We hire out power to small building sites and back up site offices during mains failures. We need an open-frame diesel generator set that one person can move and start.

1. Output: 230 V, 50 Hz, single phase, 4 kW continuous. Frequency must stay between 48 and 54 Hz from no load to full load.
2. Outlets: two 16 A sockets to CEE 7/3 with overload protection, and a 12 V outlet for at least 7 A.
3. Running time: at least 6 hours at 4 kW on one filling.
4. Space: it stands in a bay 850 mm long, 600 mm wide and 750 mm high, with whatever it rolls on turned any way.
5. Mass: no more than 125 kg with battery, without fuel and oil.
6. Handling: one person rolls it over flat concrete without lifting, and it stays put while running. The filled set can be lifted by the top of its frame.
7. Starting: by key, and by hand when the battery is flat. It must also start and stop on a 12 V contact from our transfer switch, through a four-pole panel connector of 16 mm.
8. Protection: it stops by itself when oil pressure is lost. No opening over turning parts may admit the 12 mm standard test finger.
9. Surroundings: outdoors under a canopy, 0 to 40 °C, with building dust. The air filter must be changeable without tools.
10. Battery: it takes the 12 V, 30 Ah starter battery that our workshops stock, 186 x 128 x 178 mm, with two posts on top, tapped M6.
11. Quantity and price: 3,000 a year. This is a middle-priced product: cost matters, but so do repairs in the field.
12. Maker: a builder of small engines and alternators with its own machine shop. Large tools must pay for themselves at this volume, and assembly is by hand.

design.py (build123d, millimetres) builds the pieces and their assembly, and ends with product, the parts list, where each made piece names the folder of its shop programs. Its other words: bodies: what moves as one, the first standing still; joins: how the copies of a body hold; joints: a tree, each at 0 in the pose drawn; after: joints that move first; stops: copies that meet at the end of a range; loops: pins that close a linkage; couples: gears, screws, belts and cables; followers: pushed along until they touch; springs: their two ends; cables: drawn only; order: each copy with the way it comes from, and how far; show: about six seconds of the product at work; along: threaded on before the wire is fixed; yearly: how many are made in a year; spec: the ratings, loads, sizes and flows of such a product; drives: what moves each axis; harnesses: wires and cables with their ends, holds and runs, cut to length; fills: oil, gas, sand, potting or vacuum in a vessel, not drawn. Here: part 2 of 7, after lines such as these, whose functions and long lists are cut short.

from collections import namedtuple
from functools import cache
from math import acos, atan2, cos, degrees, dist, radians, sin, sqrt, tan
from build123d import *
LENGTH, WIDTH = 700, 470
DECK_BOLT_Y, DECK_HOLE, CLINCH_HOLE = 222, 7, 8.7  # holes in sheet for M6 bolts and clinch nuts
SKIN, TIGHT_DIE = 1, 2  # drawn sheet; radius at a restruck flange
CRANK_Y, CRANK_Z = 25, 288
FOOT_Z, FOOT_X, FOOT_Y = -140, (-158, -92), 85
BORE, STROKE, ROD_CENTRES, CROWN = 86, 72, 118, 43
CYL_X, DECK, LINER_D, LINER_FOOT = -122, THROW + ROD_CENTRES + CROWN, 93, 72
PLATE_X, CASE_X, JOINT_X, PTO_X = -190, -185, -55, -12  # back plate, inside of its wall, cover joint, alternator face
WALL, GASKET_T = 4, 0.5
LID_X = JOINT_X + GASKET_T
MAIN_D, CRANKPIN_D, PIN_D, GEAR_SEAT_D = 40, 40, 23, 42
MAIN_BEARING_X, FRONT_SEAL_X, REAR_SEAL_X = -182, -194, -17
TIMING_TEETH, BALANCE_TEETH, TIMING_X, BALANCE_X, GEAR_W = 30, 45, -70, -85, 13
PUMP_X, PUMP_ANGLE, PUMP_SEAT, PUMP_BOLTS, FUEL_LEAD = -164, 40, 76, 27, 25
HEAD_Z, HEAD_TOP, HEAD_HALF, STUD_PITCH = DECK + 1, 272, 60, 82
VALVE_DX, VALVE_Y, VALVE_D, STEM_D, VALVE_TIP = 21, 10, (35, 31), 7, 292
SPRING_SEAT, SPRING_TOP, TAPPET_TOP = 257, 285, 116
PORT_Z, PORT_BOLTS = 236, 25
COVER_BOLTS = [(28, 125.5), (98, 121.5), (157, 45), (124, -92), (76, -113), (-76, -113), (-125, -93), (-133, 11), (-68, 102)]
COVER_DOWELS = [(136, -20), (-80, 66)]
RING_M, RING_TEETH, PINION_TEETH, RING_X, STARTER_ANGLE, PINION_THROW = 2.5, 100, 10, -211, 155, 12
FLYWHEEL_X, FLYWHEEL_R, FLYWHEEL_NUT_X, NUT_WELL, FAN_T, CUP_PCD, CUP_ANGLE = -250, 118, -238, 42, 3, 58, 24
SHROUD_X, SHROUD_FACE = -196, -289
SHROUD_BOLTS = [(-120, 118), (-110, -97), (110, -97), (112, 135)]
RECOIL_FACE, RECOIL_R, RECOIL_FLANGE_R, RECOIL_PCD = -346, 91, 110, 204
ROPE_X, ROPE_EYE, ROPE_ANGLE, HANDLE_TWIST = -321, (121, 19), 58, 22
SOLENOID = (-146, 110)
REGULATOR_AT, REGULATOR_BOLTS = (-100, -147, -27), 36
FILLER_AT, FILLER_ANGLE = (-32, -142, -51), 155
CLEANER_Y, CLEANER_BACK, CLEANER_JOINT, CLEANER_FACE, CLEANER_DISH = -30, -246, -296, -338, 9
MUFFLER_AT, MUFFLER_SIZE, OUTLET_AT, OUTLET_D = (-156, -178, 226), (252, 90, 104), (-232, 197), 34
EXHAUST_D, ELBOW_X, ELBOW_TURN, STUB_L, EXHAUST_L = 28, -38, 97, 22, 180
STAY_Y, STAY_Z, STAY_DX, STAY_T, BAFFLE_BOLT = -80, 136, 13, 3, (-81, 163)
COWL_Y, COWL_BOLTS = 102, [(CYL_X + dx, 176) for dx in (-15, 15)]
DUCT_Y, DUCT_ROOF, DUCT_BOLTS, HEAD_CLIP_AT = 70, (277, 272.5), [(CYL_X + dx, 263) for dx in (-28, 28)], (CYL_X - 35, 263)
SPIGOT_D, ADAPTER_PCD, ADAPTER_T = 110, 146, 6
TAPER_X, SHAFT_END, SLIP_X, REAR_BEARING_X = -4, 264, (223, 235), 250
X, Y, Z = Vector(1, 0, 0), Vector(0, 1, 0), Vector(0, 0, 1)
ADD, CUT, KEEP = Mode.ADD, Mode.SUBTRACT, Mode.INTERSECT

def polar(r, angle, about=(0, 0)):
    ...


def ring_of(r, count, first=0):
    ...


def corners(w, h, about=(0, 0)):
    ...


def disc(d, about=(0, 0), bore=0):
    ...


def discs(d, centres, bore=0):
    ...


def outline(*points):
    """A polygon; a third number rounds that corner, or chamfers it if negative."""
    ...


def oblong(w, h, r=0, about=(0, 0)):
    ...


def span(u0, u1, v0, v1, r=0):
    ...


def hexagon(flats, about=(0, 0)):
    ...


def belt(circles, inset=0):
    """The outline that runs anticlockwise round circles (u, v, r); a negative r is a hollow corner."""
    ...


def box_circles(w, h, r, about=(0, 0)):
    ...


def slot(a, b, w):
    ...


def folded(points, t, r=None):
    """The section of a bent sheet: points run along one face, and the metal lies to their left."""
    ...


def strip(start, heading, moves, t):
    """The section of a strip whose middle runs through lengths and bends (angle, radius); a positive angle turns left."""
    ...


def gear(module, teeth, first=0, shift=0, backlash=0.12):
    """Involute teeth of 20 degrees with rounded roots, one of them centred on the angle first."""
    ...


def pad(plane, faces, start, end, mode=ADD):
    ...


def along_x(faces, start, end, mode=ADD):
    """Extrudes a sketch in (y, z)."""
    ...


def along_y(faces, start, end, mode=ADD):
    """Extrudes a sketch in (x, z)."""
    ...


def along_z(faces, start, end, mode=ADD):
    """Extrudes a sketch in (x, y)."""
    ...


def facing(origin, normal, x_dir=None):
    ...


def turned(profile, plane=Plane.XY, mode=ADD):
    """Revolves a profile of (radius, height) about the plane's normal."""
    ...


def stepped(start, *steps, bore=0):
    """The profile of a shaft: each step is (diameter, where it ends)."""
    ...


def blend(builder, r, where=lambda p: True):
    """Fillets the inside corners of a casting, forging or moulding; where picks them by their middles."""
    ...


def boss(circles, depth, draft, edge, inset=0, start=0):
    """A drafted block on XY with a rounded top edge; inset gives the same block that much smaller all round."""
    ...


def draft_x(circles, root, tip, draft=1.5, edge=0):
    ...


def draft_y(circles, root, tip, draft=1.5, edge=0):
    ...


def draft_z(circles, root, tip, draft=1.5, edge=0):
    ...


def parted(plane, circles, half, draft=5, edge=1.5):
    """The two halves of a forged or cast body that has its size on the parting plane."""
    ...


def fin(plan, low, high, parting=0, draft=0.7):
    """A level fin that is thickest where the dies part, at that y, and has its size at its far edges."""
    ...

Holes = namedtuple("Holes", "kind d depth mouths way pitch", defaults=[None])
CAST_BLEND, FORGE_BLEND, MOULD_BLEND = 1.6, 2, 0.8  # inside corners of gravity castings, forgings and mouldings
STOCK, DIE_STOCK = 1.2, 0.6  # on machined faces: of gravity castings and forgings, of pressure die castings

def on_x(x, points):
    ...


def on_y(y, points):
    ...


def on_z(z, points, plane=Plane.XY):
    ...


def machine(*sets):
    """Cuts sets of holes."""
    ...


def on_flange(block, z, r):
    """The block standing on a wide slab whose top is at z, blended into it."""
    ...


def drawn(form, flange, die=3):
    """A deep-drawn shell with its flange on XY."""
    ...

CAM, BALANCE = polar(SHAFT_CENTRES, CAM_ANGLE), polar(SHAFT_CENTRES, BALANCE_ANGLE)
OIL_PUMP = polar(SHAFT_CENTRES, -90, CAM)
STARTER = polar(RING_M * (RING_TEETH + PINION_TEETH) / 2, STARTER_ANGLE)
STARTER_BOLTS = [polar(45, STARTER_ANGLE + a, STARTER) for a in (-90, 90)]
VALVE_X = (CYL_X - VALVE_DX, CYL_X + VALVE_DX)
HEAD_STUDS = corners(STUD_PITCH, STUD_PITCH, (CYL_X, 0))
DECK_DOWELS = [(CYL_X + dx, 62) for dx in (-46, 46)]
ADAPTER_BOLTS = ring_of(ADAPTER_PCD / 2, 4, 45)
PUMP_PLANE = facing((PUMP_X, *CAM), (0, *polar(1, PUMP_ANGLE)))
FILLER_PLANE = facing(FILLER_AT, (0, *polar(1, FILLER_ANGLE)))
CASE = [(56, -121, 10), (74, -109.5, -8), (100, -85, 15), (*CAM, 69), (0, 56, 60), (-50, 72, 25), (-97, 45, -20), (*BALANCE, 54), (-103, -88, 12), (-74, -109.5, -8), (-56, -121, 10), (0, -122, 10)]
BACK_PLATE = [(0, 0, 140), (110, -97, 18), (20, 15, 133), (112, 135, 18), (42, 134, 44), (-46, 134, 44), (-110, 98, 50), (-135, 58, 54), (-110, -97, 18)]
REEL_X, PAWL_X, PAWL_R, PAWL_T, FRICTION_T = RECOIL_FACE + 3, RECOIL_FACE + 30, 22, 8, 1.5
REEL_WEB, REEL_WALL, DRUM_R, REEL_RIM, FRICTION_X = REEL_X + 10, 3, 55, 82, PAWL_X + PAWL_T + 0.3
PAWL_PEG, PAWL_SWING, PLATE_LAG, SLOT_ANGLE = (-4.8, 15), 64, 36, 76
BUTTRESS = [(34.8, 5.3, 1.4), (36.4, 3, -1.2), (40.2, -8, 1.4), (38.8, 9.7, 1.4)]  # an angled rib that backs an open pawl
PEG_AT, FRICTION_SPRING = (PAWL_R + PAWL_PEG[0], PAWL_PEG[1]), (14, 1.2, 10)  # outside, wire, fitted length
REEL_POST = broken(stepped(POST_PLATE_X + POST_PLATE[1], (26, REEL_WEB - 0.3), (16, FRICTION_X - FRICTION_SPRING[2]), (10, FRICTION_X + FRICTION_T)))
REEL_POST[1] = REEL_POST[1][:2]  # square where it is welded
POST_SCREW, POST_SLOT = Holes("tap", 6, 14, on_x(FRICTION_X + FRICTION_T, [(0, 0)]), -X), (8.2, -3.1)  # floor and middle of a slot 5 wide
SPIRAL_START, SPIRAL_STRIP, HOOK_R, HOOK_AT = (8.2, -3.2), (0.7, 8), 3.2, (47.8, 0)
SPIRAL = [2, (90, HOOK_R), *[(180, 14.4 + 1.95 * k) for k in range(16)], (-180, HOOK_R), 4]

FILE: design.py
def make_reel_post():
    with BuildPart() as post:
        turned(REEL_POST, Plane.YZ)
        along_x(span(POST_SLOT[0], 14, POST_SLOT[1] - 2.5, POST_SLOT[1] + 2.5), RECOIL_FACE, REEL_WEB, CUT)
        machine(POST_SCREW)
    return post.part


DRUM_INSIDE = [(DRUM_R - REEL_WALL + 0.3, ROPE_X + 5.8), (DRUM_R - REEL_WALL, REEL_WEB + REEL_WALL)]


def make_recoil_reel():
    floor, pivots = REEL_WEB + REEL_WALL, ring_of(PAWL_R, 2)
    groove = [(r, ROPE_X + dx, *corner) for r, dx, *corner in ((DRUM_R + 0.2, -5.8), (REEL_RIM, -5.8), (REEL_RIM, -3.3), (DRUM_R, -2.7, 2), (DRUM_R, 2.7, 2), (REEL_RIM, 3.3), (REEL_RIM, 5.8))]
    with BuildPart() as reel:
        turned([(8.15, REEL_WEB), (45.8, REEL_WEB, MOULD_BLEND), (46, REEL_X), (48, REEL_X), (48.2, REEL_WEB, MOULD_BLEND), (DRUM_R, REEL_WEB, 1.5), *groove, *DRUM_INSIDE,
                (11.2, floor, 1), (10.7, PAWL_X + PAWL_T), (8.4, PAWL_X + PAWL_T)], Plane.YZ)
        along_x(span(40, 52, 0, 8), REEL_X, REEL_WEB, CUT)  # the spring's hook passes here
        add([draft_x([(*HOOK_AT, 2.6)], REEL_WEB, REEL_X, 1), draft_x([(*polar(47, 10), 1.5)], REEL_WEB, REEL_X, 1)])
        add([draft_x([(*p, 5.6)], floor, PAWL_X, 1) for p in pivots] + [draft_x([(*polar(r, a), 0.8) for r in (10, DRUM_R - 2)], floor, PAWL_X - 3, 1) for a in range(0, 360, 45)])
        add([Rot(a, 0, 0) * draft_x(BUTTRESS, floor, PAWL_X + PAWL_T - 0.5, 1) for a in (0, 180)])
        blend(reel, MOULD_BLEND, lambda p: p.X > REEL_WEB + 1)
        add([draft_x([(*p, 3.1)], PAWL_X, floor, 0.6) for p in pivots], mode=CUT)
        along_z(disc(5, (ROPE_X, 22)), -45, -DRUM_R, CUT)  # the rope's knot lies inside the drum
    return reel.part


def make_recoil_spring():
    with BuildPart() as spring:
        along_x(strip(SPIRAL_START, 0, SPIRAL, SPIRAL_STRIP[0]), -SPIRAL_STRIP[1] / 2, SPIRAL_STRIP[1] / 2)
    return spring.part


def make_recoil_pawl():
    with BuildPart() as pawl:
        add([draft_x([(0, 0, 4.6), (-8, 25, 1.9)], 0, PAWL_T, 1), draft_x([(0, 0, 2.9)], 0, -11, 0.6, 0.5), draft_x([(*PAWL_PEG, 1.95)], PAWL_T, PAWL_T + 2.5, 1, 0.4)])
        add([draft_x([(0, 0, 1.9), (-3.2, 10, 1)], PAWL_T, 2.5, 1), draft_x([(-4.8, 15, 0.9), (-6, 18.8, 0.6)], 0, PAWL_T - 2, 1)], mode=CUT)
        blend(pawl, 0.5, lambda p: 0.1 < p.X < PAWL_T - 0.1)
    return pawl.part


def make_friction_plate():
    with BuildPart() as plate:
        along_x(disc(80, bore=10.2), 0, FRICTION_T)
        along_x([Rot(0, 0, a) * slot(PEG_AT, polar(15, SLOT_ANGLE, PEG_AT), 4.2) for a in (0, 180)], 0, FRICTION_T, CUT)
    return plate.part


def make_friction_spring():  # 3 active coils, free length 14
    d, wire, length = FRICTION_SPRING
    return sleeve(d, d - 2 * wire, length)


CUP_R, CUP_T, CUP_DEPTH = 45, 2, FLYWHEEL_X - FAN_T - PAWL_X - 1


def cup_form(inset):
    r, h = CUP_R - inset, CUP_DEPTH - inset
    return Solid.revolve(Plane.XZ * outline((0, 0), (r, 0), (r, h, 8 - inset), (0, h)), 360, Axis.Z)


def make_starter_cup():  # the origin is the middle of its mouth
    notch = span(-10, 10, -5, 10, 2)  # the pawls catch here
    with BuildPart() as cup:
        add(cup_form(0))
        add(cup_form(CUP_T), mode=CUT)
        along_z([disc(NUT_WELL)] + discs(6.6, ring_of(CUP_PCD / 2, 3)), CUP_DEPTH - CUP_T, CUP_DEPTH, CUT)
        along_x(notch, -CUP_R, CUP_R, CUT)
        along_y(notch, -CUP_R, CUP_R, CUT)
    return cup.part


# ================================================================ air cleaner; the origin is on its stud, at the joint; z points out of the lid
CLEANER = box_circles(188, 122, 34)
CLEANER_DEPTH, LID_DEPTH = CLEANER_BACK - CLEANER_JOINT, CLEANER_JOINT - CLEANER_FACE
CLEANER_PORT = CLEANER_Y - VALVE_Y
INTAKE_D, CLEANER_BOLTS = 30, [(CLEANER_PORT, s * PORT_BOLTS) for s in (-1, 1)]
AIR_INLETS = [([(*p, 4) for p in corners(26, 10, (s * 11, 12))], sorted((-s * 88, -s * 100))) for s in (-1, 1)]  # under the snorkels


def cleaner_base_form(inset):
    return boss(CLEANER, CLEANER_DEPTH, 4, 12, inset, -2)


def make_cleaner_base():
    with BuildPart() as base:
        add(Rot(180, 0, 0) * drawn(cleaner_base_form, belt(CLEANER, -4), TIGHT_DIE))
        along_z([disc(INTAKE_D, (CLEANER_PORT, 0)), disc(6)] + discs(DECK_HOLE, CLEANER_BOLTS), -CLEANER_DEPTH, 2 - CLEANER_DEPTH, CUT)
    return base.part


def cleaner_lid_form(inset):
    skirt, crown = boss(CLEANER, 34, 2, 5, inset, -2), boss(box_circles(162, 104, 22), LID_DEPTH, 4, 5, inset, 10)
    dish = Pos(0, 0, LID_DEPTH) * Rot(180, 0, 0) * boss(box_circles(118, 74, 34), CLEANER_DISH, 50, 8, -inset, -1)
    return skirt.fuse(crown).cut(dish)


def make_cleaner_lid():
    with BuildPart() as lid:
        add(drawn(cleaner_lid_form, belt(CLEANER, -4), TIGHT_DIE))
        for window, reach in AIR_INLETS:
            along_x(outline(*window), *reach, CUT)
        along_z(disc(DECK_HOLE), 0, LID_DEPTH, CUT)
    return lid.part


SNORKEL = box_circles(208, 146, 44)[:3] + [(-84, -18, 20), (*CLEANER[3][:2], 37)]
SNORKEL_H, SNORKEL_TRIM = 29, [(54, 0), (54, 100), (-130, 100), (-130, -42), (0, -42)]


def snorkel_form(inset):
    return boss(SNORKEL, SNORKEL_H - SKIN, 2, 4, inset)


def make_snorkel():
    """A hood that rises from the lid's short side, wraps a corner and opens along the long side."""
    with BuildPart() as snorkel:
        add(snorkel_form(0))
        add(snorkel_form(SKIN), mode=CUT)
        along_z(belt(CLEANER, (SNORKEL_H - SKIN) * tan(radians(2))), 0, SNORKEL_H, CUT)
        along_z(outline(*SNORKEL_TRIM), 0, SNORKEL_H, KEEP)
    return snorkel.part


RIM_T, RIM_FITTED = 3.6, 3  # the element's rubber rims, free and squeezed between base and lid
ELEMENT_ENDS = (SKIN - CLEANER_DEPTH + RIM_FITTED, LID_DEPTH - SKIN - RIM_FITTED)


def element_ring(start, end):  # the pleated paper or a rim, centred by the lid's dish
    with BuildPart() as element:
        along_z(oblong(146, 88, 22), start, end)
        along_z(oblong(121, 76, 16), start, end, CUT)
    return element.part


INTAKE_HALF, PORT_HOLES = (CYL_X - HEAD_HALF - CLEANER_BACK) / 2 - GASKET_T, [(0, -PORT_BOLTS), (0, PORT_BOLTS)]


def intake_casting():
    """The origin is in its middle, where the dies part."""
    with BuildPart() as pipe:
        for end in (-INTAKE_HALF - DIE_STOCK, INTAKE_HALF + DIE_STOCK):
            add([draft_x([(0, 0, INTAKE_D / 2 + 3.5)], 0, end, 1), draft_x([(*p, 6.5) for p in PORT_HOLES], 0, end, 1)])
            add([draft_x([(0, 0, INTAKE_D / 2 - 0.5)], end, 0, 1.7)] + [draft_x([(*p, 3.2)], end, 0, 1.7) for p in PORT_HOLES], mode=CUT)
        blend(pipe, 2)
    return pipe.part


def make_intake_pipe():
    with BuildPart() as pipe:
        add(intake_casting())
        along_x(disc(80), -INTAKE_HALF, INTAKE_HALF, KEEP)
    return pipe.part


def make_intake_gasket():
    return port_plate(GASKET_T, INTAKE_D, 6.6)


# ================================================================ muffler; the shells' origin is the middle of their seam
def muffler_form(inset):
    l, w, h = MUFFLER_SIZE
    return boss(box_circles(l, h, 22), w / 2, 1, 16, inset)


def muffler_shell(side):
    plane = facing((0, 0, 0), Y * side)
    add(plane * muffler_form(0))
    add(plane * muffler_form(SKIN), mode=CUT)


OUTLET, COLLAR_D, COLLAR_WALL = (OUTLET_AT[0] - MUFFLER_AT[0], OUTLET_AT[1] - MUFFLER_AT[2]), 38, 1.5
MUFFLER_INLET = facing(Vector(ELBOW_X, VALVE_Y, PORT_Z) - MUFFLER_AT, polar(1, -ELBOW_TURN), Z).offset(145)
TAIL_WALL, EXHAUST_WALL, EXHAUST_FLANGE_T, EXHAUST_GASKET_T = 1.5, 2, 6, 1


def make_muffler_front():
    with BuildPart() as shell:
        muffler_shell(-1)
        along_y(disc(OUTLET_D, OUTLET), -20, -MUFFLER_SIZE[1], CUT)
    return shell.part


def make_muffler_back():
    with BuildPart() as shell:
        muffler_shell(1)
        pad(MUFFLER_INLET, disc(EXHAUST_D), -10, 10, CUT)
    return shell.part


def make_muffler_baffle():
    l, w, h = MUFFLER_SIZE
    y, z, lean = w / 2 - SKIN, h / 2 - SKIN, (w / 2 - SKIN) * tan(radians(1))
    with BuildPart() as baffle:
        along_x(outline((y, lean - z, 15), (y, z - lean, 15), (0, z), (-y, z - lean, 15), (-y, lean - z, 15), (0, -z)), 0, SKIN)
        along_x(discs(8, [(u, v) for u in (-24, -8, 8, 24) for v in (-30, -10, 10, 30)]), 0, SKIN, CUT)
    return baffle.part


def make_tail_pipe():
    with BuildPart() as pipe:
        along_y(disc(OUTLET_D, bore=OUTLET_D - 2 * TAIL_WALL), -10, -WIDTH / 2 - CRANK_Y - MUFFLER_AT[1])
    return pipe.part


def make_tail_collar():
    with BuildPart() as collar:
        along_y(disc(COLLAR_D, bore=COLLAR_D - 2 * COLLAR_WALL), -MUFFLER_SIZE[1] / 2, -MUFFLER_SIZE[1] / 2 - 6)
    return collar.part


def mitred_tube(length):
    """One leg of the exhaust elbow; the origin is the middle of its mitre."""
    side = 1 if length > 0 else -1
    with BuildPart() as tube:
        along_x(disc(EXHAUST_D, bore=EXHAUST_D - 2 * EXHAUST_WALL), -side * EXHAUST_D, length)
        split(bisect_by=facing((0, 0, 0), polar(side, side * ELBOW_TURN / 2), Z))
    return tube.part


def make_exhaust_stub():
    return mitred_tube(-STUB_L)


def make_exhaust_pipe():
    return mitred_tube(EXHAUST_L)


SHIELD_R, SHIELD_X, SHIELD_STAYS, SHIELD_STAY_T = 22, (-22, 16, 136), (34, 116), 2  # from the exhaust pipe's axis, and along it
SHIELD_FLAT = SHIELD_R * tan(radians(30))


def make_heat_shield():  # stands between the exhaust pipe and the tank, its hoses and the decompression lever
    wing = polar(26, 150, (SHIELD_R, SHIELD_FLAT))
    with BuildPart() as shield:
        along_x(folded([wing, (SHIELD_R, SHIELD_FLAT), (SHIELD_R, -SHIELD_FLAT), (wing[0], -wing[1])], SKIN), *SHIELD_X[1:])
        along_y(outline((SHIELD_X[1], 11), (SHIELD_X[0], 11, 5), (SHIELD_X[0], -11, 5), (SHIELD_X[1], -11)), SHIELD_R, SHIELD_R + SKIN)  # narrow between the flange's bolts
    return shield.part


def make_shield_stay():
    with BuildPart() as stay:
        along_x(span(8, SHIELD_R, -11, 11), 0, SHIELD_STAY_T)
        along_x(disc(EXHAUST_D), 0, SHIELD_STAY_T, CUT)
    return stay.part


PORT_FLANGE = [(0, -PORT_BOLTS, 10), (0.5, 0, 20), (0, PORT_BOLTS, 10), (-0.5, 0, 20)]


def port_plate(t, bore, holes=9):
    with BuildPart() as plate:
        along_x(belt(PORT_FLANGE), 0, t)
        along_x([disc(bore)] + discs(holes, PORT_HOLES), 0, t, CUT)
    return plate.part


def make_exhaust_flange():
    return port_plate(EXHAUST_FLANGE_T, EXHAUST_D)


def make_exhaust_gasket():
    return port_plate(EXHAUST_GASKET_T, 26)


def make_muffler_stay():
    floor = MUFFLER_AT[2] - MUFFLER_SIZE[2] / 2
    with BuildPart() as stay:
        along_x(folded([(STAY_Y, STAY_Z - 12), (STAY_Y, floor - 14), (MUFFLER_AT[1] + MUFFLER_SIZE[1] / 2 + STAY_T, floor + 12), (MUFFLER_AT[1] + MUFFLER_SIZE[1] / 2 + STAY_T, floor + 50)], STAY_T), -24, 24)
        along_y(discs(9, [(-STAY_DX, STAY_Z), (STAY_DX, STAY_Z)]), STAY_Y, STAY_Y - STAY_T, CUT)
    return stay.part


def make_cylinder_baffle():
    """Holds the cooling air to the fins."""
    with BuildPart() as baffle:
        along_z(folded([(CYL_X + 68, STAY_Y + 24), (CYL_X + 68, STAY_Y), (CYL_X + 25, STAY_Y)], SKIN, 3), 116, 192)
        along_y(disc(6.6, BAFFLE_BOLT), STAY_Y, STAY_Y - SKIN, CUT)
    return baffle.part


def make_cylinder_cowl():  # leads the fan's air through the fins of cylinder and head on the far side
    with BuildPart() as cowl:
        along_z(folded([(CASE_X + 2, COWL_Y), (CYL_X + 68, COWL_Y), (CYL_X + 68, COWL_Y - 50)], SKIN, 3), FINS_Z[0] - 5, HEAD_GAP[1] + 2)
        along_y(discs(6.6, COWL_BOLTS), COWL_Y, COWL_Y + SKIN, CUT)
    return cowl.part


DUCT_ENDS = (CLEANER_BACK, CYL_X - HEAD_HALF - 1.5)
DUCT_TOP = facing((sum(DUCT_ENDS) / 2, 25, sum(DUCT_ROOF) / 2), (DUCT_ROOF[0] - DUCT_ROOF[1], 0, DUCT_ENDS[1] - DUCT_ENDS[0]), Y)


def make_head_duct():
    """Spot-welded behind the air cleaner: it turns the air from the shroud's top through the head's fins, and its long side holds it to them."""
    (front, mouth), near, back = DUCT_ENDS, HEAD_Y[0] - SKIN, CYL_X + 48
    flank = [(front, 150), (front + 3, 150), (front + 3, 168), (SHROUD_X - 10, 168), (SHROUD_X - 10, 178), (mouth, 178), (mouth, 186), (back, 186, 4), (back, DUCT_ROOF[1], 4),
             (mouth - 20, DUCT_ROOF[1]), (front + 3, DUCT_ROOF[0] - 2.5), (front, DUCT_ROOF[0] - 2.5)]
    with BuildPart() as duct:
        along_z(folded([(mouth, DUCT_Y), (front, DUCT_Y), (front, near), (back, near)], SKIN), 167, DUCT_ROOF[0])
        along_y(outline(*flank), near, DUCT_Y, KEEP)
        along_y(folded([(mouth, DUCT_ROOF[1]), (front, DUCT_ROOF[0]), (front, PORT_Z)], SKIN), near + 2.5 * SKIN, DUCT_Y - 2.5 * SKIN)
        along_x([span(-56, 56, 150, 171, 3), belt([(VALVE_Y + y, PORT_Z + z, r) for y, z, r in PORT_FLANGE], -1)], front, front + SKIN, CUT)
        along_y(discs(DECK_HOLE, DUCT_BOLTS), near, HEAD_Y[0], CUT)
        pad(DUCT_TOP, disc(5.5), 0, -SKIN, CUT)
    return duct.part


# ================================================================ electric starter, about the crank axis
NOSE_END, YOKE_END, STARTER_END, SOLENOID_X = -116, -59, -24, (-103, -58, -40)
CLUTCH_X = CASE_X + 22


def make_starter_nose():
    with BuildPart() as nose:
        along_x(belt([(*STARTER_BOLTS[0], 10), (*polar(1, STARTER_ANGLE, STARTER), 35), (*STARTER_BOLTS[1], 10), (*STARTER, 35)]), CASE_X, CASE_X + 9)
        turned(stepped(PLATE_X, (39.9, CASE_X), (68, NOSE_END)), facing((0, *STARTER), X))
        turned([(0, -150), (4, -150), (4, -151), (6, -151), (19, -145, 4), (24, -128), (24, SOLENOID_X[0]), (0, SOLENOID_X[0])], facing((0, *SOLENOID), X))
        along_x(slot(STARTER, SOLENOID, 36), -144, NOSE_END)  # shift lever's housing
        for a in (45, 225):  # solenoid screws
            along_x(disc(12, polar(22, a, SOLENOID)), -138, SOLENOID_X[0])
            along_x(hexagon(8, polar(22, a, SOLENOID)), -143, -138)
        along_x(disc(35, STARTER), PLATE_X, CLUTCH_X + 5, CUT)
        along_x(disc(12, STARTER), CASE_X, NOSE_END, CUT)
        along_x(discs(9, STARTER_BOLTS), CASE_X, CASE_X + 9, CUT)
        along_x(disc(66.2, STARTER), NOSE_END, YOKE_END, CUT)
    return nose.part


def make_starter_yoke():
    with BuildPart() as yoke:
        along_x(disc(66, STARTER), NOSE_END, YOKE_END)
        add([facing((-98, *STARTER), (0, *polar(1, a))).offset(31.5) * pan_screw(6, 5, 12, 3.5) for a in (145, 325)])  # pole screws
    return yoke.part


def make_starter_end_cap():
    with BuildPart() as cap:
        turned([(0, YOKE_END), (33, YOKE_END), (33, STARTER_END, 6), (11, STARTER_END), (10, STARTER_END + 6), (0, STARTER_END + 6)], facing((0, *STARTER), X))
        along_x(discs(14, [polar(37, a, STARTER) for a in (155, 335)]), YOKE_END + 8, STARTER_END, CUT)  # flutes
        along_x([hexagon(8, polar(21, a, STARTER)) for a in (20, 200)], STARTER_END, STARTER_END + 4)
    return cap.part


def make_starter_solenoid():
    with BuildPart() as solenoid:
        along_x(disc(46, SOLENOID), *SOLENOID_X[:2])
    return solenoid.part


STARTER_STUD, MOTOR_STUD, STARTER_TAB = polar(11, 205, SOLENOID), polar(13, -10, SOLENOID), polar(14, 100, SOLENOID)


def make_solenoid_cap():
    with BuildPart() as cap:
        turned([(0, SOLENOID_X[1]), (22, SOLENOID_X[1]), (21, SOLENOID_X[2], 2), (0, SOLENOID_X[2])], facing((0, *SOLENOID), X))
        along_x([Pos(*SOLENOID) * Rot(0, 0, a) * span(19, 23, -3, 3) for a in range(0, 360, 30)], SOLENOID_X[1] + 6, SOLENOID_X[2], CUT)  # pockets between its ribs
        along_x(disc(8, STARTER_STUD), SOLENOID_X[2], SOLENOID_X[2] + 14)  # stud M8
        along_x(slot(MOTOR_STUD, polar(37.2, 100, STARTER), 8), SOLENOID_X[2], SOLENOID_X[2] + 2)  # strap to the motor
        along_x(hexagon(10, MOTOR_STUD), SOLENOID_X[2], SOLENOID_X[2] + 7)
        along_x(oblong(6.3, 0.8, 0, STARTER_TAB), SOLENOID_X[2], SOLENOID_X[2] + 8)
    return cap.part


def make_starter_shaft():
    with BuildPart() as shaft:
        turned(stepped(RING_X - 4, (17, RING_X - 0.1), (11.95, NOSE_END - 0.1)), Plane.YZ)
    return shaft.part


def make_starter_pinion():  # with its one-way clutch
    x = RING_X + PINION_THROW
    with BuildPart() as pinion:
        along_x(gear(RING_M, PINION_TEETH, STARTER_ANGLE + 180 + 180 / PINION_TEETH, -RING_SHIFT, RING_PLAY), x, x + 14)
        along_x(disc(32), x + 14, CLUTCH_X)
        along_x(disc(12), x, CLUTCH_X, CUT)
    return pinion.part


def make_charge_regulator():
    """A finned rectifier; z points away from the crankcase."""
    half = REGULATOR_BOLTS + 9
    with BuildPart() as regulator:
        along_z(oblong(2 * half, 46, 8), 0, 5)
        along_z(oblong(56, 44, 3), 5, 17)
        for y in (-21, -14, -7, 0, 7, 14, 21):
            reach = half - 4 if abs(y) > 10 else 28
            along_y(outline((-reach, 5), (reach, 5), (reach, 15), (26, 27), (-26, 27), (-reach, 15)), y - 1, y + 1)
        along_z(discs(6, [(-16, 21), (16, 21), (0, 14), (0, -7), (-16, -21), (16, -21)]), 5, 27.5)
        along_z(discs(6.6, [(-REGULATOR_BOLTS, 0), (REGULATOR_BOLTS, 0)]), 0, 5, CUT)
    return regulator.part


CAP_SEAL = 2  # O-ring 19 x 2.5, squeezed under the flange


def oil_cap_core():
    return draft_z([(0, 0, 6.5)], -12.4, 2, 1, 1)


def make_oil_cap():
    with BuildPart() as cap:
        turned([(0, -12.4), (10, -12, -1), (10, 0.4), (9.5, 0.6), (9.5, CAP_SEAL), (14.5, CAP_SEAL + 0.1), (14.5, 4.7), (0, 5)])  # thread M20 x 2.5
        add(oil_cap_core(), mode=CUT)
        add(parted(Plane.YZ, box_circles(26, 20, 2, (0, 13)), 1.8, 1, 1))  # wing
        add(draft_z([(0, -2, 0.9), (0, 2, 0.9)], 2, -62, 0.6))  # dipstick
    return cap.part


# ================================================================ crankcase and side cover, about the crank axis
GOVERNOR_AT, GOVERNOR_Y, GOVERNOR_FACE = (-140, -5), 108, 146  # lever's pivot in (x, z), its plane, the pad outside
SPEED_AT, CONTROL_FACE = (-85, -69), 143  # speed lever's pivot in (x, z), the pads under the control plate
OIL_SWITCH_AT, STRAINER_AT, DRAIN_AT = (102.5, -45.5), (28, -113), (CYL_X - 3, -116)
STOP_AT, STOP_FACE, STOP_FOOT = (-122, 165, 68), 146, [(14, 24), (36, 24)]  # the stop solenoid's clevis, its pads, and its screws from the clevis
STOP_SCREWS = [(STOP_AT[0] + x, STOP_AT[2] + z) for x, z in STOP_FOOT]
COIL_LEAD, COIL_LEAD_W = [(-143, -6), (-157, -1)], 10  # slot for the charging coil's leads
COIL_CLIPS, COVER_CLIPS, CLIP_BOSS = [(-70, 16), (-112, -9)], [(-30, -112), (-18, 101), (66, 94)], 17  # screws of the wires' clips
COIL_BOLTS = [polar(62, a) for a in (65, 115)]
FLANGE_X, FLANGE_W, LUG_R, FOOT_BOSS, DRAIN_FACE = -76, 3, 8.5, 18, 76
FINS_Z, TUNNEL_Y, DECK_T, LINER_LIP = range(141, 182, 8), 92, 8, (LINER_D + 9, 5)
TUNNEL = [(CYL_X + x, y, r) for x, y, r in ((25, 55, 3), (24, 83, 4), (-24, 83, 4), (-25, 55, 3), (0, 0, -57))]  # for the pushrods
TAPPET_AT, PUMP_SCREWS = [(x, CAM[0]) for x in VALVE_X], [(0, -PUMP_BOLTS), (0, PUMP_BOLTS)]
ENGINE_FEET = [(x, s * FOOT_Y) for x in FOOT_X for s in (-1, 1)]
STAY_BOLTS = [(CYL_X + s * STAY_DX, STAY_Z) for s in (-1, 1)]
SUMP_BOSS = (FLANGE_X - 16, -125, -86)
NEAR_BOSSES = [(-152, -52)] + [(REGULATOR_AT[0] + s * REGULATOR_BOLTS, REGULATOR_AT[2]) for s in (-1, 1)]
CONTROL_BOSSES = [SPEED_AT, (SPEED_AT[0] - 26, SPEED_AT[1])]
PUMP_NOTCH, AIR_WINDOW = (0, 15), [(*p, 10) for p in corners(112, 46, (0, 146))]
FLANGE_BACK = [(FLANGE_X + 1, -270), (FLANGE_X - 1.7, 0), (FLANGE_X + 1, 270), (CASE_X, 270), (CASE_X, -270)]  # the room of the side slides, in (x, y)
CASE_HOLES = [
    Holes("face", 360, 2, on_x(JOINT_X, [(0, 0)]), -X),
    Holes("face", 200, 4, on_z(DECK, [(CYL_X, 20)]), -Z),
    Holes("face", 260, 3, on_z(FOOT_Z, [(CYL_X, 0)]), Z),
    Holes("face", 32, 3, on_y(STAY_Y, STAY_BOLTS + [BAFFLE_BOLT]) + on_y(REGULATOR_AT[1], NEAR_BOSSES), Y),
    Holes("face", 24, 3, on_y(GOVERNOR_FACE, [GOVERNOR_AT]) + on_y(CONTROL_FACE, CONTROL_BOSSES) + on_y(STOP_FACE, STOP_SCREWS) + on_y(COWL_Y, COWL_BOLTS) + on_y(DRAIN_FACE, [DRAIN_AT]), -Y),
    # the 6308 (clearance C4) is 0.08 tight, so that it holds at 100 C; 6202 seats N7, lip seal, starter's pilot
    Holes("bore", 89.92, 24, on_x(MAIN_BEARING_X + 24, [(0, 0)]), -X),
    Holes("bore", 34.98, 12, on_x(CASE_X + 12, [CAM, BALANCE]), -X),
    Holes("bore", 55, 10, on_x(FRONT_SEAL_X - 2, [(0, 0)]), X),
    Holes("bore", 49, 14, on_x(FRONT_SEAL_X - 2, [(0, 0)]), X),
    Holes("bore", 40, 7, on_x(PLATE_X - 1, [STARTER]), X),
    # liner, tappets, oil return from the rocker box, head studs and dowels
    Holes("bore", *LINER_LIP, on_z(DECK, [(CYL_X, 0)]), -Z),
    Holes("bore", LINER_D, DECK - LINER_FOOT, on_z(DECK, [(CYL_X, 0)]), -Z),
    Holes("bore", 10, 40, on_z(TAPPET_TOP + 1, TAPPET_AT), -Z),
    Holes("drill", 8, 14, on_z(TAPPET_TOP + 1, [(CYL_X, 63.5)]), -Z),
    Holes("tap", 10, 27, on_z(DECK, HEAD_STUDS), -Z),
    Holes("ream", 5.98, DECK_T + 1, on_z(DECK, DECK_DOWELS), -Z),
    # cover joint, feet, shroud, starter and charging coil
    Holes("tap", 8, 23, on_x(JOINT_X, COVER_BOLTS), -X),
    Holes("ream", 7.98, 23, on_x(JOINT_X, COVER_DOWELS), -X),
    Holes("tap", 10, FOOT_BOSS + 3, on_z(FOOT_Z, ENGINE_FEET), Z),
    Holes("tap", 6, 14, on_x(SHROUD_X, SHROUD_BOLTS), X),
    Holes("tap", 8, 13, on_x(SHROUD_X + 1, STARTER_BOLTS), X),
    Holes("tap", 6, 11.5, on_x(PLATE_X - 12, COIL_BOLTS), X),
    Holes("tap", 5, 12, on_x(PLATE_X, COIL_CLIPS), X),
    # near side
    Holes("tap", 8, 19, on_y(STAY_Y, STAY_BOLTS), Y),
    Holes("tap", 6, 13, on_y(STAY_Y, [BAFFLE_BOLT]), Y),
    Holes("tap", 6, 8.5, on_y(REGULATOR_AT[1], NEAR_BOSSES), Y),
    # far side
    Holes("bore", 9, 26, on_z(PUMP_SEAT, [PUMP_NOTCH], PUMP_PLANE), -PUMP_PLANE.z_dir),  # passes the pump's control pin
    Holes("bore", 26, 26, on_z(PUMP_SEAT, [(0, 0)], PUMP_PLANE), -PUMP_PLANE.z_dir),
    Holes("tap", 6, 12, on_z(PUMP_SEAT, PUMP_SCREWS, PUMP_PLANE), -PUMP_PLANE.z_dir),
    Holes("bore", 10, GOVERNOR_FACE - GOVERNOR_Y, on_y(GOVERNOR_FACE, [GOVERNOR_AT]), -Y),
    Holes("tap", 6, 13, on_y(CONTROL_FACE, CONTROL_BOSSES), -Y),
    Holes("tap", 5, 10, on_y(STOP_FACE, STOP_SCREWS), -Y),
    Holes("tap", 6, 9, on_y(COWL_Y, COWL_BOLTS), -Y),
    Holes("tap", 12, 19, on_y(DRAIN_FACE, [DRAIN_AT]), -Y),
]


def case_form(inset):
    """The shell narrows by one degree from the cover joint to the back plate."""
    narrowing = (JOINT_X - CASE_X) * tan(radians(1))
    return draft_x([(y, z, r - inset - narrowing) for y, z, r in CASE], JOINT_X + STOCK + inset, CASE_X, 1, inset / 2)


def case_root():
    """The fillet between the shell and the back plate; it stops short of the starter's seat."""
    plate = Plane.YZ.offset(CASE_X)
    with BuildPart() as root:
        add(plate * on_flange(plate.to_local_coords(case_form(0)), 0, WALL))
        along_x(belt(BACK_PLATE, 1), CASE_X, CASE_X + WALL + 1, KEEP)
        along_x([disc(74, STARTER), slot(*STARTER_BOLTS, 50)], CASE_X, CASE_X + WALL + 1, CUT)
    return root.part


def lugs(points, r):
    """Outlines of lugs on the cover joint: each runs out into the wall."""
    wall = belt(CASE, WALL).outer_wire()
    return [[(*p, r), (*tuple(wall.closest_points(Vector(p))[0])[:2], r + 2.5)] for p in points]


def case_body():
    """The shell with the finned cylinder and its pushrod tunnel, the ribs of the near side and the bosses of the far side."""
    barrel = [(CYL_X + x, y, r) for x, y, r in ((0, 0, 53), (38.2, 42.4, -4), (25.2, TUNNEL_Y - 8, 8), (-25.2, TUNNEL_Y - 8, 8), (-38.2, 42.4, -4))]
    plan = lambda x0, x1, y0, y1: outline((x0, 0), (x0 + 1.5, y0, 14), (x1 - 1.5, y0, 14), (x1, 0), (x1 - 1.5, y1, 14), (x0 + 1.5, y1, 14))
    crest = Solid.extrude(Plane.YZ.offset(CASE_X) * outline((-100, -99), (-122, -99, 4), (-143, -44, 20), (-138, 0), (-100, 0)), X * 130)
    ribs = [[(x, -94, 1.5), (x, -6, 1.5)] for x in (-161, -136, -108)] + [[(CASE_X - 1, z, 1.5), (FLANGE_X - 4, z, 1.5)] for z in (-80.5, -52, -4.5)]
    far = [([GOVERNOR_AT], 9, 124, GOVERNOR_FACE), (CONTROL_BOSSES, 6.5, 110, CONTROL_FACE), (STOP_SCREWS, 5.5, 116, STOP_FACE), (COWL_BOLTS, 6, TUNNEL_Y - 2, COWL_Y)]
    with BuildPart() as body:
        add([draft_y(rib, -99, -145, 1) & crest for rib in ribs])
        add([case_form(0)] + [draft_y([(*p, r)], root, face + STOCK, 1) for points, r, root, face in far for p in points])
        along_z(belt(barrel), 85, DECK)
        add([fin(plan(CYL_X - 57, CYL_X + 64, -70, 70), z, z + 2.2) for z in FINS_Z] + [fin(plan(CYL_X - 55, CYL_X + 55, -55, TUNNEL_Y + 2), DECK - DECK_T + 1, DECK + STOCK, draft=0.5)])
        blend(body, CAST_BLEND)
    return body.part


def case_flange():
    """The cover joint with its lugs."""
    regulator = [(REGULATOR_AT[1] + 2 - STOCK, REGULATOR_AT[2] + s * 3, 2) for s in (1, -1)] + [(-130, REGULATOR_AT[2], 7)]
    with BuildPart() as flange:
        add([draft_x(lug, FLANGE_X - 2, JOINT_X + STOCK, 1) for lug in joint_flange() + [regulator]])
        blend(flange, CAST_BLEND)
        along_z(outline(*FLANGE_BACK), FOOT_Z, DECK, CUT)
    return flange.part


def back_plate():
    """Its inner face has draft, but for the starter's seat."""
    bosses = [(SHROUD_BOLTS, 6.5, SHROUD_X), (STARTER_BOLTS, 8, SHROUD_X + 1), (COIL_BOLTS, 6, PLATE_X - 12), ([(0, 0)], 33, FRONT_SEAL_X - 1)]
    skin = Solid.extrude(Plane.YZ.offset(CASE_X - 1) * belt(BACK_PLATE, 0.3), X * 6)
    with BuildPart() as plate:
        add([draft_x([(y, z, r - 0.1) for y, z, r in BACK_PLATE], CASE_X, PLATE_X, 1.1)] + [draft_x([(*p, r)], PLATE_X, tip, 2) for points, r, tip in bosses for p in points])
        blend(plate, CAST_BLEND)
        for edge, lean in (((-89, 0), (-1, 0)), ((-89, 43), (-1, 1)), ((170, 0), (1, 0))):
            add(skin.split(facing((0, 0, 0), Y * lean[0])).split(facing((CASE_X, *edge), (100, *lean), Vector(-lean[0], 100, 0)), Keep.BOTTOM))
    return plate.part

@cache
def crankcase_casting():
    """Back plate and inside are drawn along x; slides form both sides, the deck and the underside."""
    with BuildPart() as case:
        add([case_body(), case_flange(), back_plate(), case_root()])
        # feet, bosses for the head studs and on both sides, and the injection pump's seat
        add([draft_y(box_circles(22, FOOT_BOSS + STOCK, 3, (x, FOOT_Z + (FOOT_BOSS - STOCK) / 2)), y * 0.5, y * 1.14, 1, 2).split(facing((0, y * 0.6, FOOT_Z), (0, y, 5))) for x, y in ENGINE_FEET]
            + [draft_y([(x + dx, FOOT_Z + 10, 1.5), (x + dx, -96, 1.5)], y * 0.64, y * 1.08, 1) for x, y in ENGINE_FEET for dx in (-8.5, 8.5)])
        add([half for s in (-1, 1) for half in parted(Plane.XZ, box_circles(20, 36, 9, (CYL_X + s * STUD_PITCH / 2, DECK - 17.5)), STUD_PITCH / 2 + 9.5, 1, 7)])
        near = [(STAY_BOLTS, 8.8, -44, STAY_Y), ([BAFFLE_BOLT], 5.5, -10, STAY_Y), (NEAR_BOSSES[:2], 7, -124, REGULATOR_AT[1])]
        add([draft_y([(*p, r)], root, face - STOCK, 1) for points, r, root, face in near for p in points]
            + [draft_y([(*DRAIN_AT, 11)], 56, DRAIN_FACE + STOCK, 1), draft_y(box_circles(28, 16, 7.5, SUMP_BOSS[::2]), -104, SUMP_BOSS[1], 1, 6)])
        low, high = (p.Z for p in on_z(PUMP_SEAT, PUMP_SCREWS[::-1], PUMP_PLANE))
        seat = draft_y([(PUMP_X, low - 4, 8), (PUMP_X + 2, (low + high) / 2 - 2, 15), (PUMP_X + 8, high - 1, 7), (PUMP_X, high - 1, 7), (PUMP_X - 2, (low + high) / 2 - 2, 15)], 20, 160, 0.7)
        add(seat.split(PUMP_PLANE.offset(PUMP_SEAT + STOCK), Keep.BOTTOM))
        # the room inside, and what stands in it
        add(case_form(WALL), mode=CUT)
        add([draft_x([(0, 0, 50.5)], CASE_X, MAIN_BEARING_X + 23, 2, 1)] + [draft_x([(*p, 22)], CASE_X, CASE_X + 11, 3, 1) for p in (CAM, BALANCE)]
            + [draft_x([(*polar(48, a), 1.5), (*polar(r, a), 1.5)], CASE_X, CASE_X + 12, 3) for a, r in ((90, 110), (130, 106), (250, 133), (290, 133), (330, 132))]
            + [draft_x([(*p, 4.5)], CASE_X, PLATE_X + CLIP_BOSS, 3, 1) for p in COIL_CLIPS])
        add([draft_x(box_circles(16, 27, 3, (CAM[0], 96.5)), CASE_X, VALVE_X[1] + 9, 1, 2), draft_x(box_circles(20, 16, 3, (GOVERNOR_Y + 14.2, GOVERNOR_AT[1])), CASE_X, GOVERNOR_AT[0] + 9, 1, 2)])
        # cored bores, windows and pockets
        add([draft_x([(*p, d / 2 - STOCK)], x + 30, x + STOCK) for p, d, x in (((0, 0), 89, MAIN_BEARING_X), (CAM, 35, CASE_X), (BALANCE, 35, CASE_X))], mode=CUT)
        add([draft_x([(*p, r)], x + 3, x - 1.5, 5) for p, r, x in (((0, 0), 38, MAIN_BEARING_X), (CAM, 13.5, CASE_X), (BALANCE, 13.5, CASE_X))]
            + [draft_x([(0, 0, 27.5 - STOCK)], FRONT_SEAL_X - 2, FRONT_SEAL_X + 8 - STOCK, 2)] + [draft_x([(*p, 2.6)], JOINT_X + 2, JOINT_X - 14, 2) for p in COVER_BOLTS + COVER_DOWELS], mode=CUT)
        add([draft_x(window, PLATE_X - 1, end, 4) for window, end in (([(0, 0, 23)], MAIN_BEARING_X), ([(*STARTER, 19)], CASE_X), ([(*p, COIL_LEAD_W / 2) for p in COIL_LEAD], CASE_X))], mode=CUT)
        add([draft_z([(CYL_X, 0, LINER_D / 2 - 2.9)], DECK + 3, 95, 0.9), draft_z(TUNNEL, DECK + 3, TAPPET_TOP - 1, 1, 1.5)], mode=CUT)
        add([draft_x(box_circles(8, 22, 3, (CAM[0], 98)), PLATE_X - 1, VALVE_X[0] - 10), draft_z(box_circles(22, 7, 3, (CYL_X, CAM[0])), TAPPET_TOP, 88),
             draft_x(box_circles(12, 8, 3, (GOVERNOR_Y + 14, GOVERNOR_AT[1])), PLATE_X - 1, GOVERNOR_AT[0] - 10), draft_y([(PUMP_X, CAM[1] + 45, 6)], 150, 124, 3)]
            + [draft_y([(*p, 2)], REGULATOR_AT[1] - 2, REGULATOR_AT[1] + 9, 2) for p in NEAR_BOSSES[:2]] + [draft_x([(*p, 2)], PLATE_X - 13, PLATE_X - 1, 2) for p in COIL_BOLTS]
            + [draft_y([(*GOVERNOR_AT, 3.5)], GOVERNOR_FACE + 2, GOVERNOR_Y + 10, 1)] + [draft_x([(*p, 1.6)], PLATE_X - 1, PLATE_X + 9, 2) for p in COIL_CLIPS]
            + [draft_y([(*p, r)], face + 2, face - depth) for points, r, face, depth in ((CONTROL_BOSSES, 2, CONTROL_FACE, 14), (STOP_SCREWS, 1.7, STOP_FACE, 11)) for p in points]
            + [draft_z(box_circles(12, 14, 3, (x, y * 0.82)), FOOT_Z - 3, FOOT_Z + FOOT_BOSS - 5, 3) for x, y in ENGINE_FEET], mode=CUT)
    return case.part


PUMP_PAD = box_circles(40, 84, 10)  # what the cutter clears for the injection pump's flange


def make_crankcase():
    with BuildPart() as case:
        add(crankcase_casting())
        pad(PUMP_PLANE, belt(PUMP_PAD), PUMP_SEAT, PUMP_SEAT + 3, CUT)
        along_x(outline(*AIR_WINDOW), PLATE_X, CASE_X + 3, CUT)
        machine(*CASE_HOLES)
    return case.part


def make_lead_grommet():
    with BuildPart() as bush:
        along_x(slot(*COIL_LEAD, COIL_LEAD_W), PLATE_X, CASE_X)
        along_x(slot(*COIL_LEAD, COIL_LEAD_W + 3), PLATE_X, PLATE_X - 1)
        along_x(disc(COIL_LEAD_W + 3, COIL_LEAD[1]), CASE_X, CASE_X + 1)  # the rear lip stays clear of the case's wall
        along_x(slot(*COIL_LEAD, COIL_LEAD_W - 3), PLATE_X - 1, CASE_X + 1, CUT)
    return bush.part


FIRE_RING = (LINER_LIP[0] - 0.5, LINER_D - 0.5)
LINER = stepped(LINER_FOOT, (LINER_D + 0.2, DECK - LINER_LIP[1]), (LINER_LIP[0] - 0.2, DECK), (FIRE_RING[1] - 0.2, HEAD_Z - 0.2), bore=BORE)
LINER[:2] = [(*LINER[0], -0.5), (*LINER[1], -1)]


def make_cylinder_liner():  # the bore is honed to size after the liner is shrunk in
    with BuildPart() as liner:
        turned(LINER)
    return liner.part


def joint_flange():
    return [[(y, z, r + FLANGE_W) for y, z, r in CASE]] + lugs(COVER_BOLTS + COVER_DOWELS, LUG_R)


def make_cover_gasket():
    with BuildPart() as gasket:
        along_x([belt(circles) for circles in joint_flange()], JOINT_X, LID_X)
        along_x([belt(CASE, WALL)] + discs(9, COVER_BOLTS + COVER_DOWELS), JOINT_X, LID_X, CUT)
    return gasket.part


# oil: strainer > suction gallery > pump > pressure gallery with relief valve and switch > main bush > crankpin
OIL_PUMP_X, GALLERY_X, GALLERY_D, RELIEF_X, COVER_FACE, SPIGOT_H = -38, -32, 5, -44, PTO_X - 1, 3
PUMP_EARS = ring_of(29, 2, 90)
OIL_PUMP_BOLTS = [(OIL_PUMP[0] + y, OIL_PUMP[1] + z) for y, z in PUMP_EARS]
OIL_PORTS = [(OIL_PUMP[0] + 1, OIL_PUMP[1] + s * 10) for s in (-1, 1)]
SUCTION = facing((GALLERY_X, *OIL_PORTS[0]), Vector(0, *STRAINER_AT) - Vector(0, *OIL_PORTS[0]))
PRESSURE = facing((GALLERY_X, 0, 0), (0, *OIL_PORTS[1]))
GALLERY_MOUTHS = [SUCTION.offset(104), PRESSURE.offset(138)]
RELIEF_AT = tuple(PRESSURE.offset(44).origin)[1:]
GALLERIES = [Holes("drill", GALLERY_D, depth, [mouth.origin], -mouth.z_dir) for mouth, depth in zip(GALLERY_MOUTHS, (104, 118))]
COVER_CUTS = [
    Holes("face", 360, 3, on_x(LID_X, [(0, 0)]), X),
    Holes("face", 28, 3, on_x(PTO_X, ADAPTER_BOLTS + [STRAINER_AT, OIL_SWITCH_AT]), -X),
    Holes("face", 20, 3, on_x(RELIEF_X, [RELIEF_AT]), X),
    Holes("face", 31, 8, [FILLER_PLANE.origin], -FILLER_PLANE.z_dir),
    *[Holes("face", 12, 4, gallery.mouths, gallery.way) for gallery in GALLERIES],
    # main bush (0.08 tight, 0.04 at 100 C), lip seal with its drain, 6202 seats N7, dowels
    Holes("bore", 43.92, 50, on_x(LID_X, [(0, 0)]), X),
    Holes("bore", 55, 12, on_x(REAR_SEAL_X + 12, [(0, 0)]), -X),
    Holes("bore", 52, 14, on_x(REAR_SEAL_X + 12, [(0, 0)]), -X),
    Holes("drill", 3.5, 39, on_x(LID_X, [(0, -25.3)]), X),
    Holes("bore", 34.98, 11, on_x(LID_X, [CAM, BALANCE]), X),
    Holes("ream", 8.02, 11, on_x(LID_X, COVER_DOWELS), X),
    # oil pump's seat, journal, ports and screws; relief valve
    Holes("bore", 75, 3, on_x(OIL_PUMP_X - 3, [OIL_PUMP]), X),
    Holes("drill", 6, 9, on_x(OIL_PUMP_X, [OIL_PUMP]), X),
    Holes("bore", 8, 9.5, on_x(OIL_PUMP_X, OIL_PORTS), X),
    Holes("tap", 6, 14, on_x(OIL_PUMP_X, OIL_PUMP_BOLTS), X),
    Holes("tap", 10, 9, on_x(RELIEF_X, [RELIEF_AT]), X, 1),
    # alternator, strainer, oil switch, filler and the galleries' plugs
    Holes("tap", 8, 19, on_x(PTO_X, ADAPTER_BOLTS), -X),
    Holes("tap", 16, 20, on_x(PTO_X, [STRAINER_AT]), -X, 1.5),
    Holes("drill", 13, 36, on_x(PTO_X, [STRAINER_AT]), -X),
    Holes("tap", 10, 14, on_x(PTO_X, [OIL_SWITCH_AT]), -X, 1),
    Holes("drill", 4, PTO_X - GALLERY_X, on_x(PTO_X, [OIL_SWITCH_AT]), -X),  # into the pressure gallery
    Holes("tap", 5, 12, on_x(COVER_FACE, COVER_CLIPS), -X),
    Holes("tap", 20, 30, [FILLER_PLANE.origin], -FILLER_PLANE.z_dir),
    *[Holes("tap", 6, 8, gallery.mouths, gallery.way) for gallery in GALLERIES],
]


def bolt_cores():
    return [draft_x([(*p, 4.5)], LID_X - STOCK, LID_X + 9, 2) for p in COVER_BOLTS]


@cache
def side_cover_casting():
    face, inner = LID_X - STOCK, COVER_FACE - WALL / 2
    shell = lambda inset: Plane.YZ.offset(LID_X) * boss(CASE, COVER_FACE - LID_X, 1.5, 6, inset, -STOCK)
    yz = lambda plane, *point: tuple(plane.from_local_coords(point))[1:]
    filler = lambda deep, out: [(*yz(FILLER_PLANE, 0, v, w), 5) for v, w in ((9.5, out), (-9.5, out), (-9.5, deep), (9.5, deep))]
    strainer = [(*STRAINER_AT, 13)] + [(STRAINER_AT[0] + dy, STRAINER_AT[1] - 16, 5) for dy in (-22, 12)]
    with BuildPart() as cover:
        # joint flange, shell, and the bosses outside
        add([draft_x(circles, face, LID_X + 9, 2) for circles in joint_flange()])
        blend(cover, 2.5)
        add([shell(0), draft_x([(0, 0, SPIGOT_D / 2 + STOCK)], inner, PTO_X + SPIGOT_H, 3)] + [draft_x([(*p, 11)], inner, PTO_X + STOCK, 5) for p in ADAPTER_BOLTS + [STRAINER_AT, OIL_SWITCH_AT]])
        blend(cover, CAST_BLEND)
        add([draft_x(filler(-16, STOCK - 5), face, FILLER_AT[0] + 14.5, 1.5, 4)] + [draft_x([(*yz(mouth, 0, 0, -5), 7)], face, GALLERY_X + 8, 1.5, 3) for mouth in GALLERY_MOUTHS])
        add(shell(WALL), mode=CUT)
        # bosses and galleries inside
        bosses = [([(0, 0)], 31, face), ([CAM, BALANCE], 22, face), (ADAPTER_BOLTS, 8.5, PTO_X - 25.5), (COVER_CLIPS, 4.5, COVER_FACE - CLIP_BOSS)]
        add([draft_x([(*p, r)], inner - 1, tip, 2) for points, r, tip in bosses for p in points])
        blend(cover, CAST_BLEND, lambda p: abs(p.X - COVER_FACE + WALL) < 0.1)
        oilways = [([RELIEF_AT], 8.5, RELIEF_X - STOCK), ([OIL_PUMP], 19.5, OIL_PUMP_X - STOCK), (OIL_PUMP_BOLTS, 7, OIL_PUMP_X - STOCK), ([OIL_SWITCH_AT], 9, GALLERY_X - 2),
                   ([STRAINER_AT, OIL_PORTS[0]], 5.5, GALLERY_X - 5.7), ([(0, 0), yz(GALLERY_MOUTHS[1], 0, 0, -8)], 5.5, GALLERY_X - 5.7)]
        add([draft_x([(*p, r) for p in points], inner - 1, tip, 2) for points, r, tip in oilways]
            + [draft_x(circles, inner, tip, 2, 4) & shell(WALL / 2) for circles, tip in ((filler(-18, -5), FILLER_AT[0] - 14.5), (strainer, GALLERY_X - 12))])
        # cored bores
        add([draft_x([(0, 0, 19.5)], face, PTO_X + SPIGOT_H, 1.5), draft_x([(0, 0, 26)], PTO_X + SPIGOT_H, REAR_SEAL_X + STOCK, 3)]
            + [draft_x([(*p, r)], face, tip, 2, 1) for p in (CAM, BALANCE) for r, tip in ((15.9, LID_X + 11 - STOCK), (13.5, COVER_FACE - WALL))] + bolt_cores(), mode=CUT)
    return cover.part


SPIGOT_CUT = (SPIGOT_D + 30, SPIGOT_D - 0.05, PTO_X - 0.5)  # outside, inside, floor


def make_side_cover():
    with BuildPart() as cover:
        add(side_cover_casting())
        along_x(disc(SPIGOT_CUT[0], bore=SPIGOT_CUT[1]), SPIGOT_CUT[2], PTO_X + SPIGOT_H, CUT)
        machine(*COVER_CUTS, *GALLERIES)
    return cover.part


def make_main_bush():
    with BuildPart() as bush:
        turned(stepped(LID_X - 2, (52, LID_X), (44, LID_X + 30), bore=MAIN_D), Plane.YZ)
        along_x(disc(MAIN_D + 2), GALLERY_X - 3, GALLERY_X + 3, CUT)
        pad(PRESSURE, disc(GALLERY_D), 0, 23, CUT)
    return bush.part


def make_relief_valve():
    with BuildPart() as valve:
        along_z(hexagon(13), 0, 10)
        along_z(disc(10), -7, 0)
        along_z(disc(4), -7, 0, CUT)
        along_z(disc(4), 7, 10, CUT)
    return valve.part


def make_oil_strainer():
    with BuildPart() as strainer:
        along_z(hexagon(17), 2, 8)
        turned(stepped(2, (21, 0), (16, -12), (12.9, -85)))
        along_z(disc(11), -85, -4, CUT)
        along_x(disc(6, (0, GALLERY_X - PTO_X)), -8, 8, CUT)
        along_y(disc(6, (0, GALLERY_X - PTO_X)), -8, 8, CUT)
    return strainer.part


def make_oil_switch():
    with BuildPart() as switch:
        along_z(hexagon(17), 0, 9)
        turned(stepped(-12, (10, 9), (15, 20)))
        along_z(oblong(6.3, 0.8), 20, 28)
    return switch.part


# ================================================================ crank train, drawn at top dead centre
FLYWHEEL_TAPER = [(14, -236), (17.5, -201)]  # 1 in 5
ROTOR_TAPER = [(15, TAPER_X), (10.5, TAPER_X + 45)]  # 1 in 5
KEY_W, KEY_L, GEAR_KEY_L = 6, 12, 20
CRANK_KEYS = [(-218, 15.5, KEY_L), (TIMING_X + 1, GEAR_SEAT_D / 2, GEAR_KEY_L)]  # x, radius, length: the flywheel, and both gears
SHAFT_SEAT_D, COLLAR_R, KEY_DEPTH = 20, 18.5, 3.5


def key_seat(x, r, length=KEY_L):
    along_z(oblong(length, KEY_W, KEY_W / 2, (x, 0)), r - KEY_DEPTH, r + 3, CUT)


def parallel_key(length):
    with BuildPart() as key:
        along_z(oblong(length, KEY_W, KEY_W / 2), -KEY_DEPTH, KEY_W - KEY_DEPTH)
    return key.part
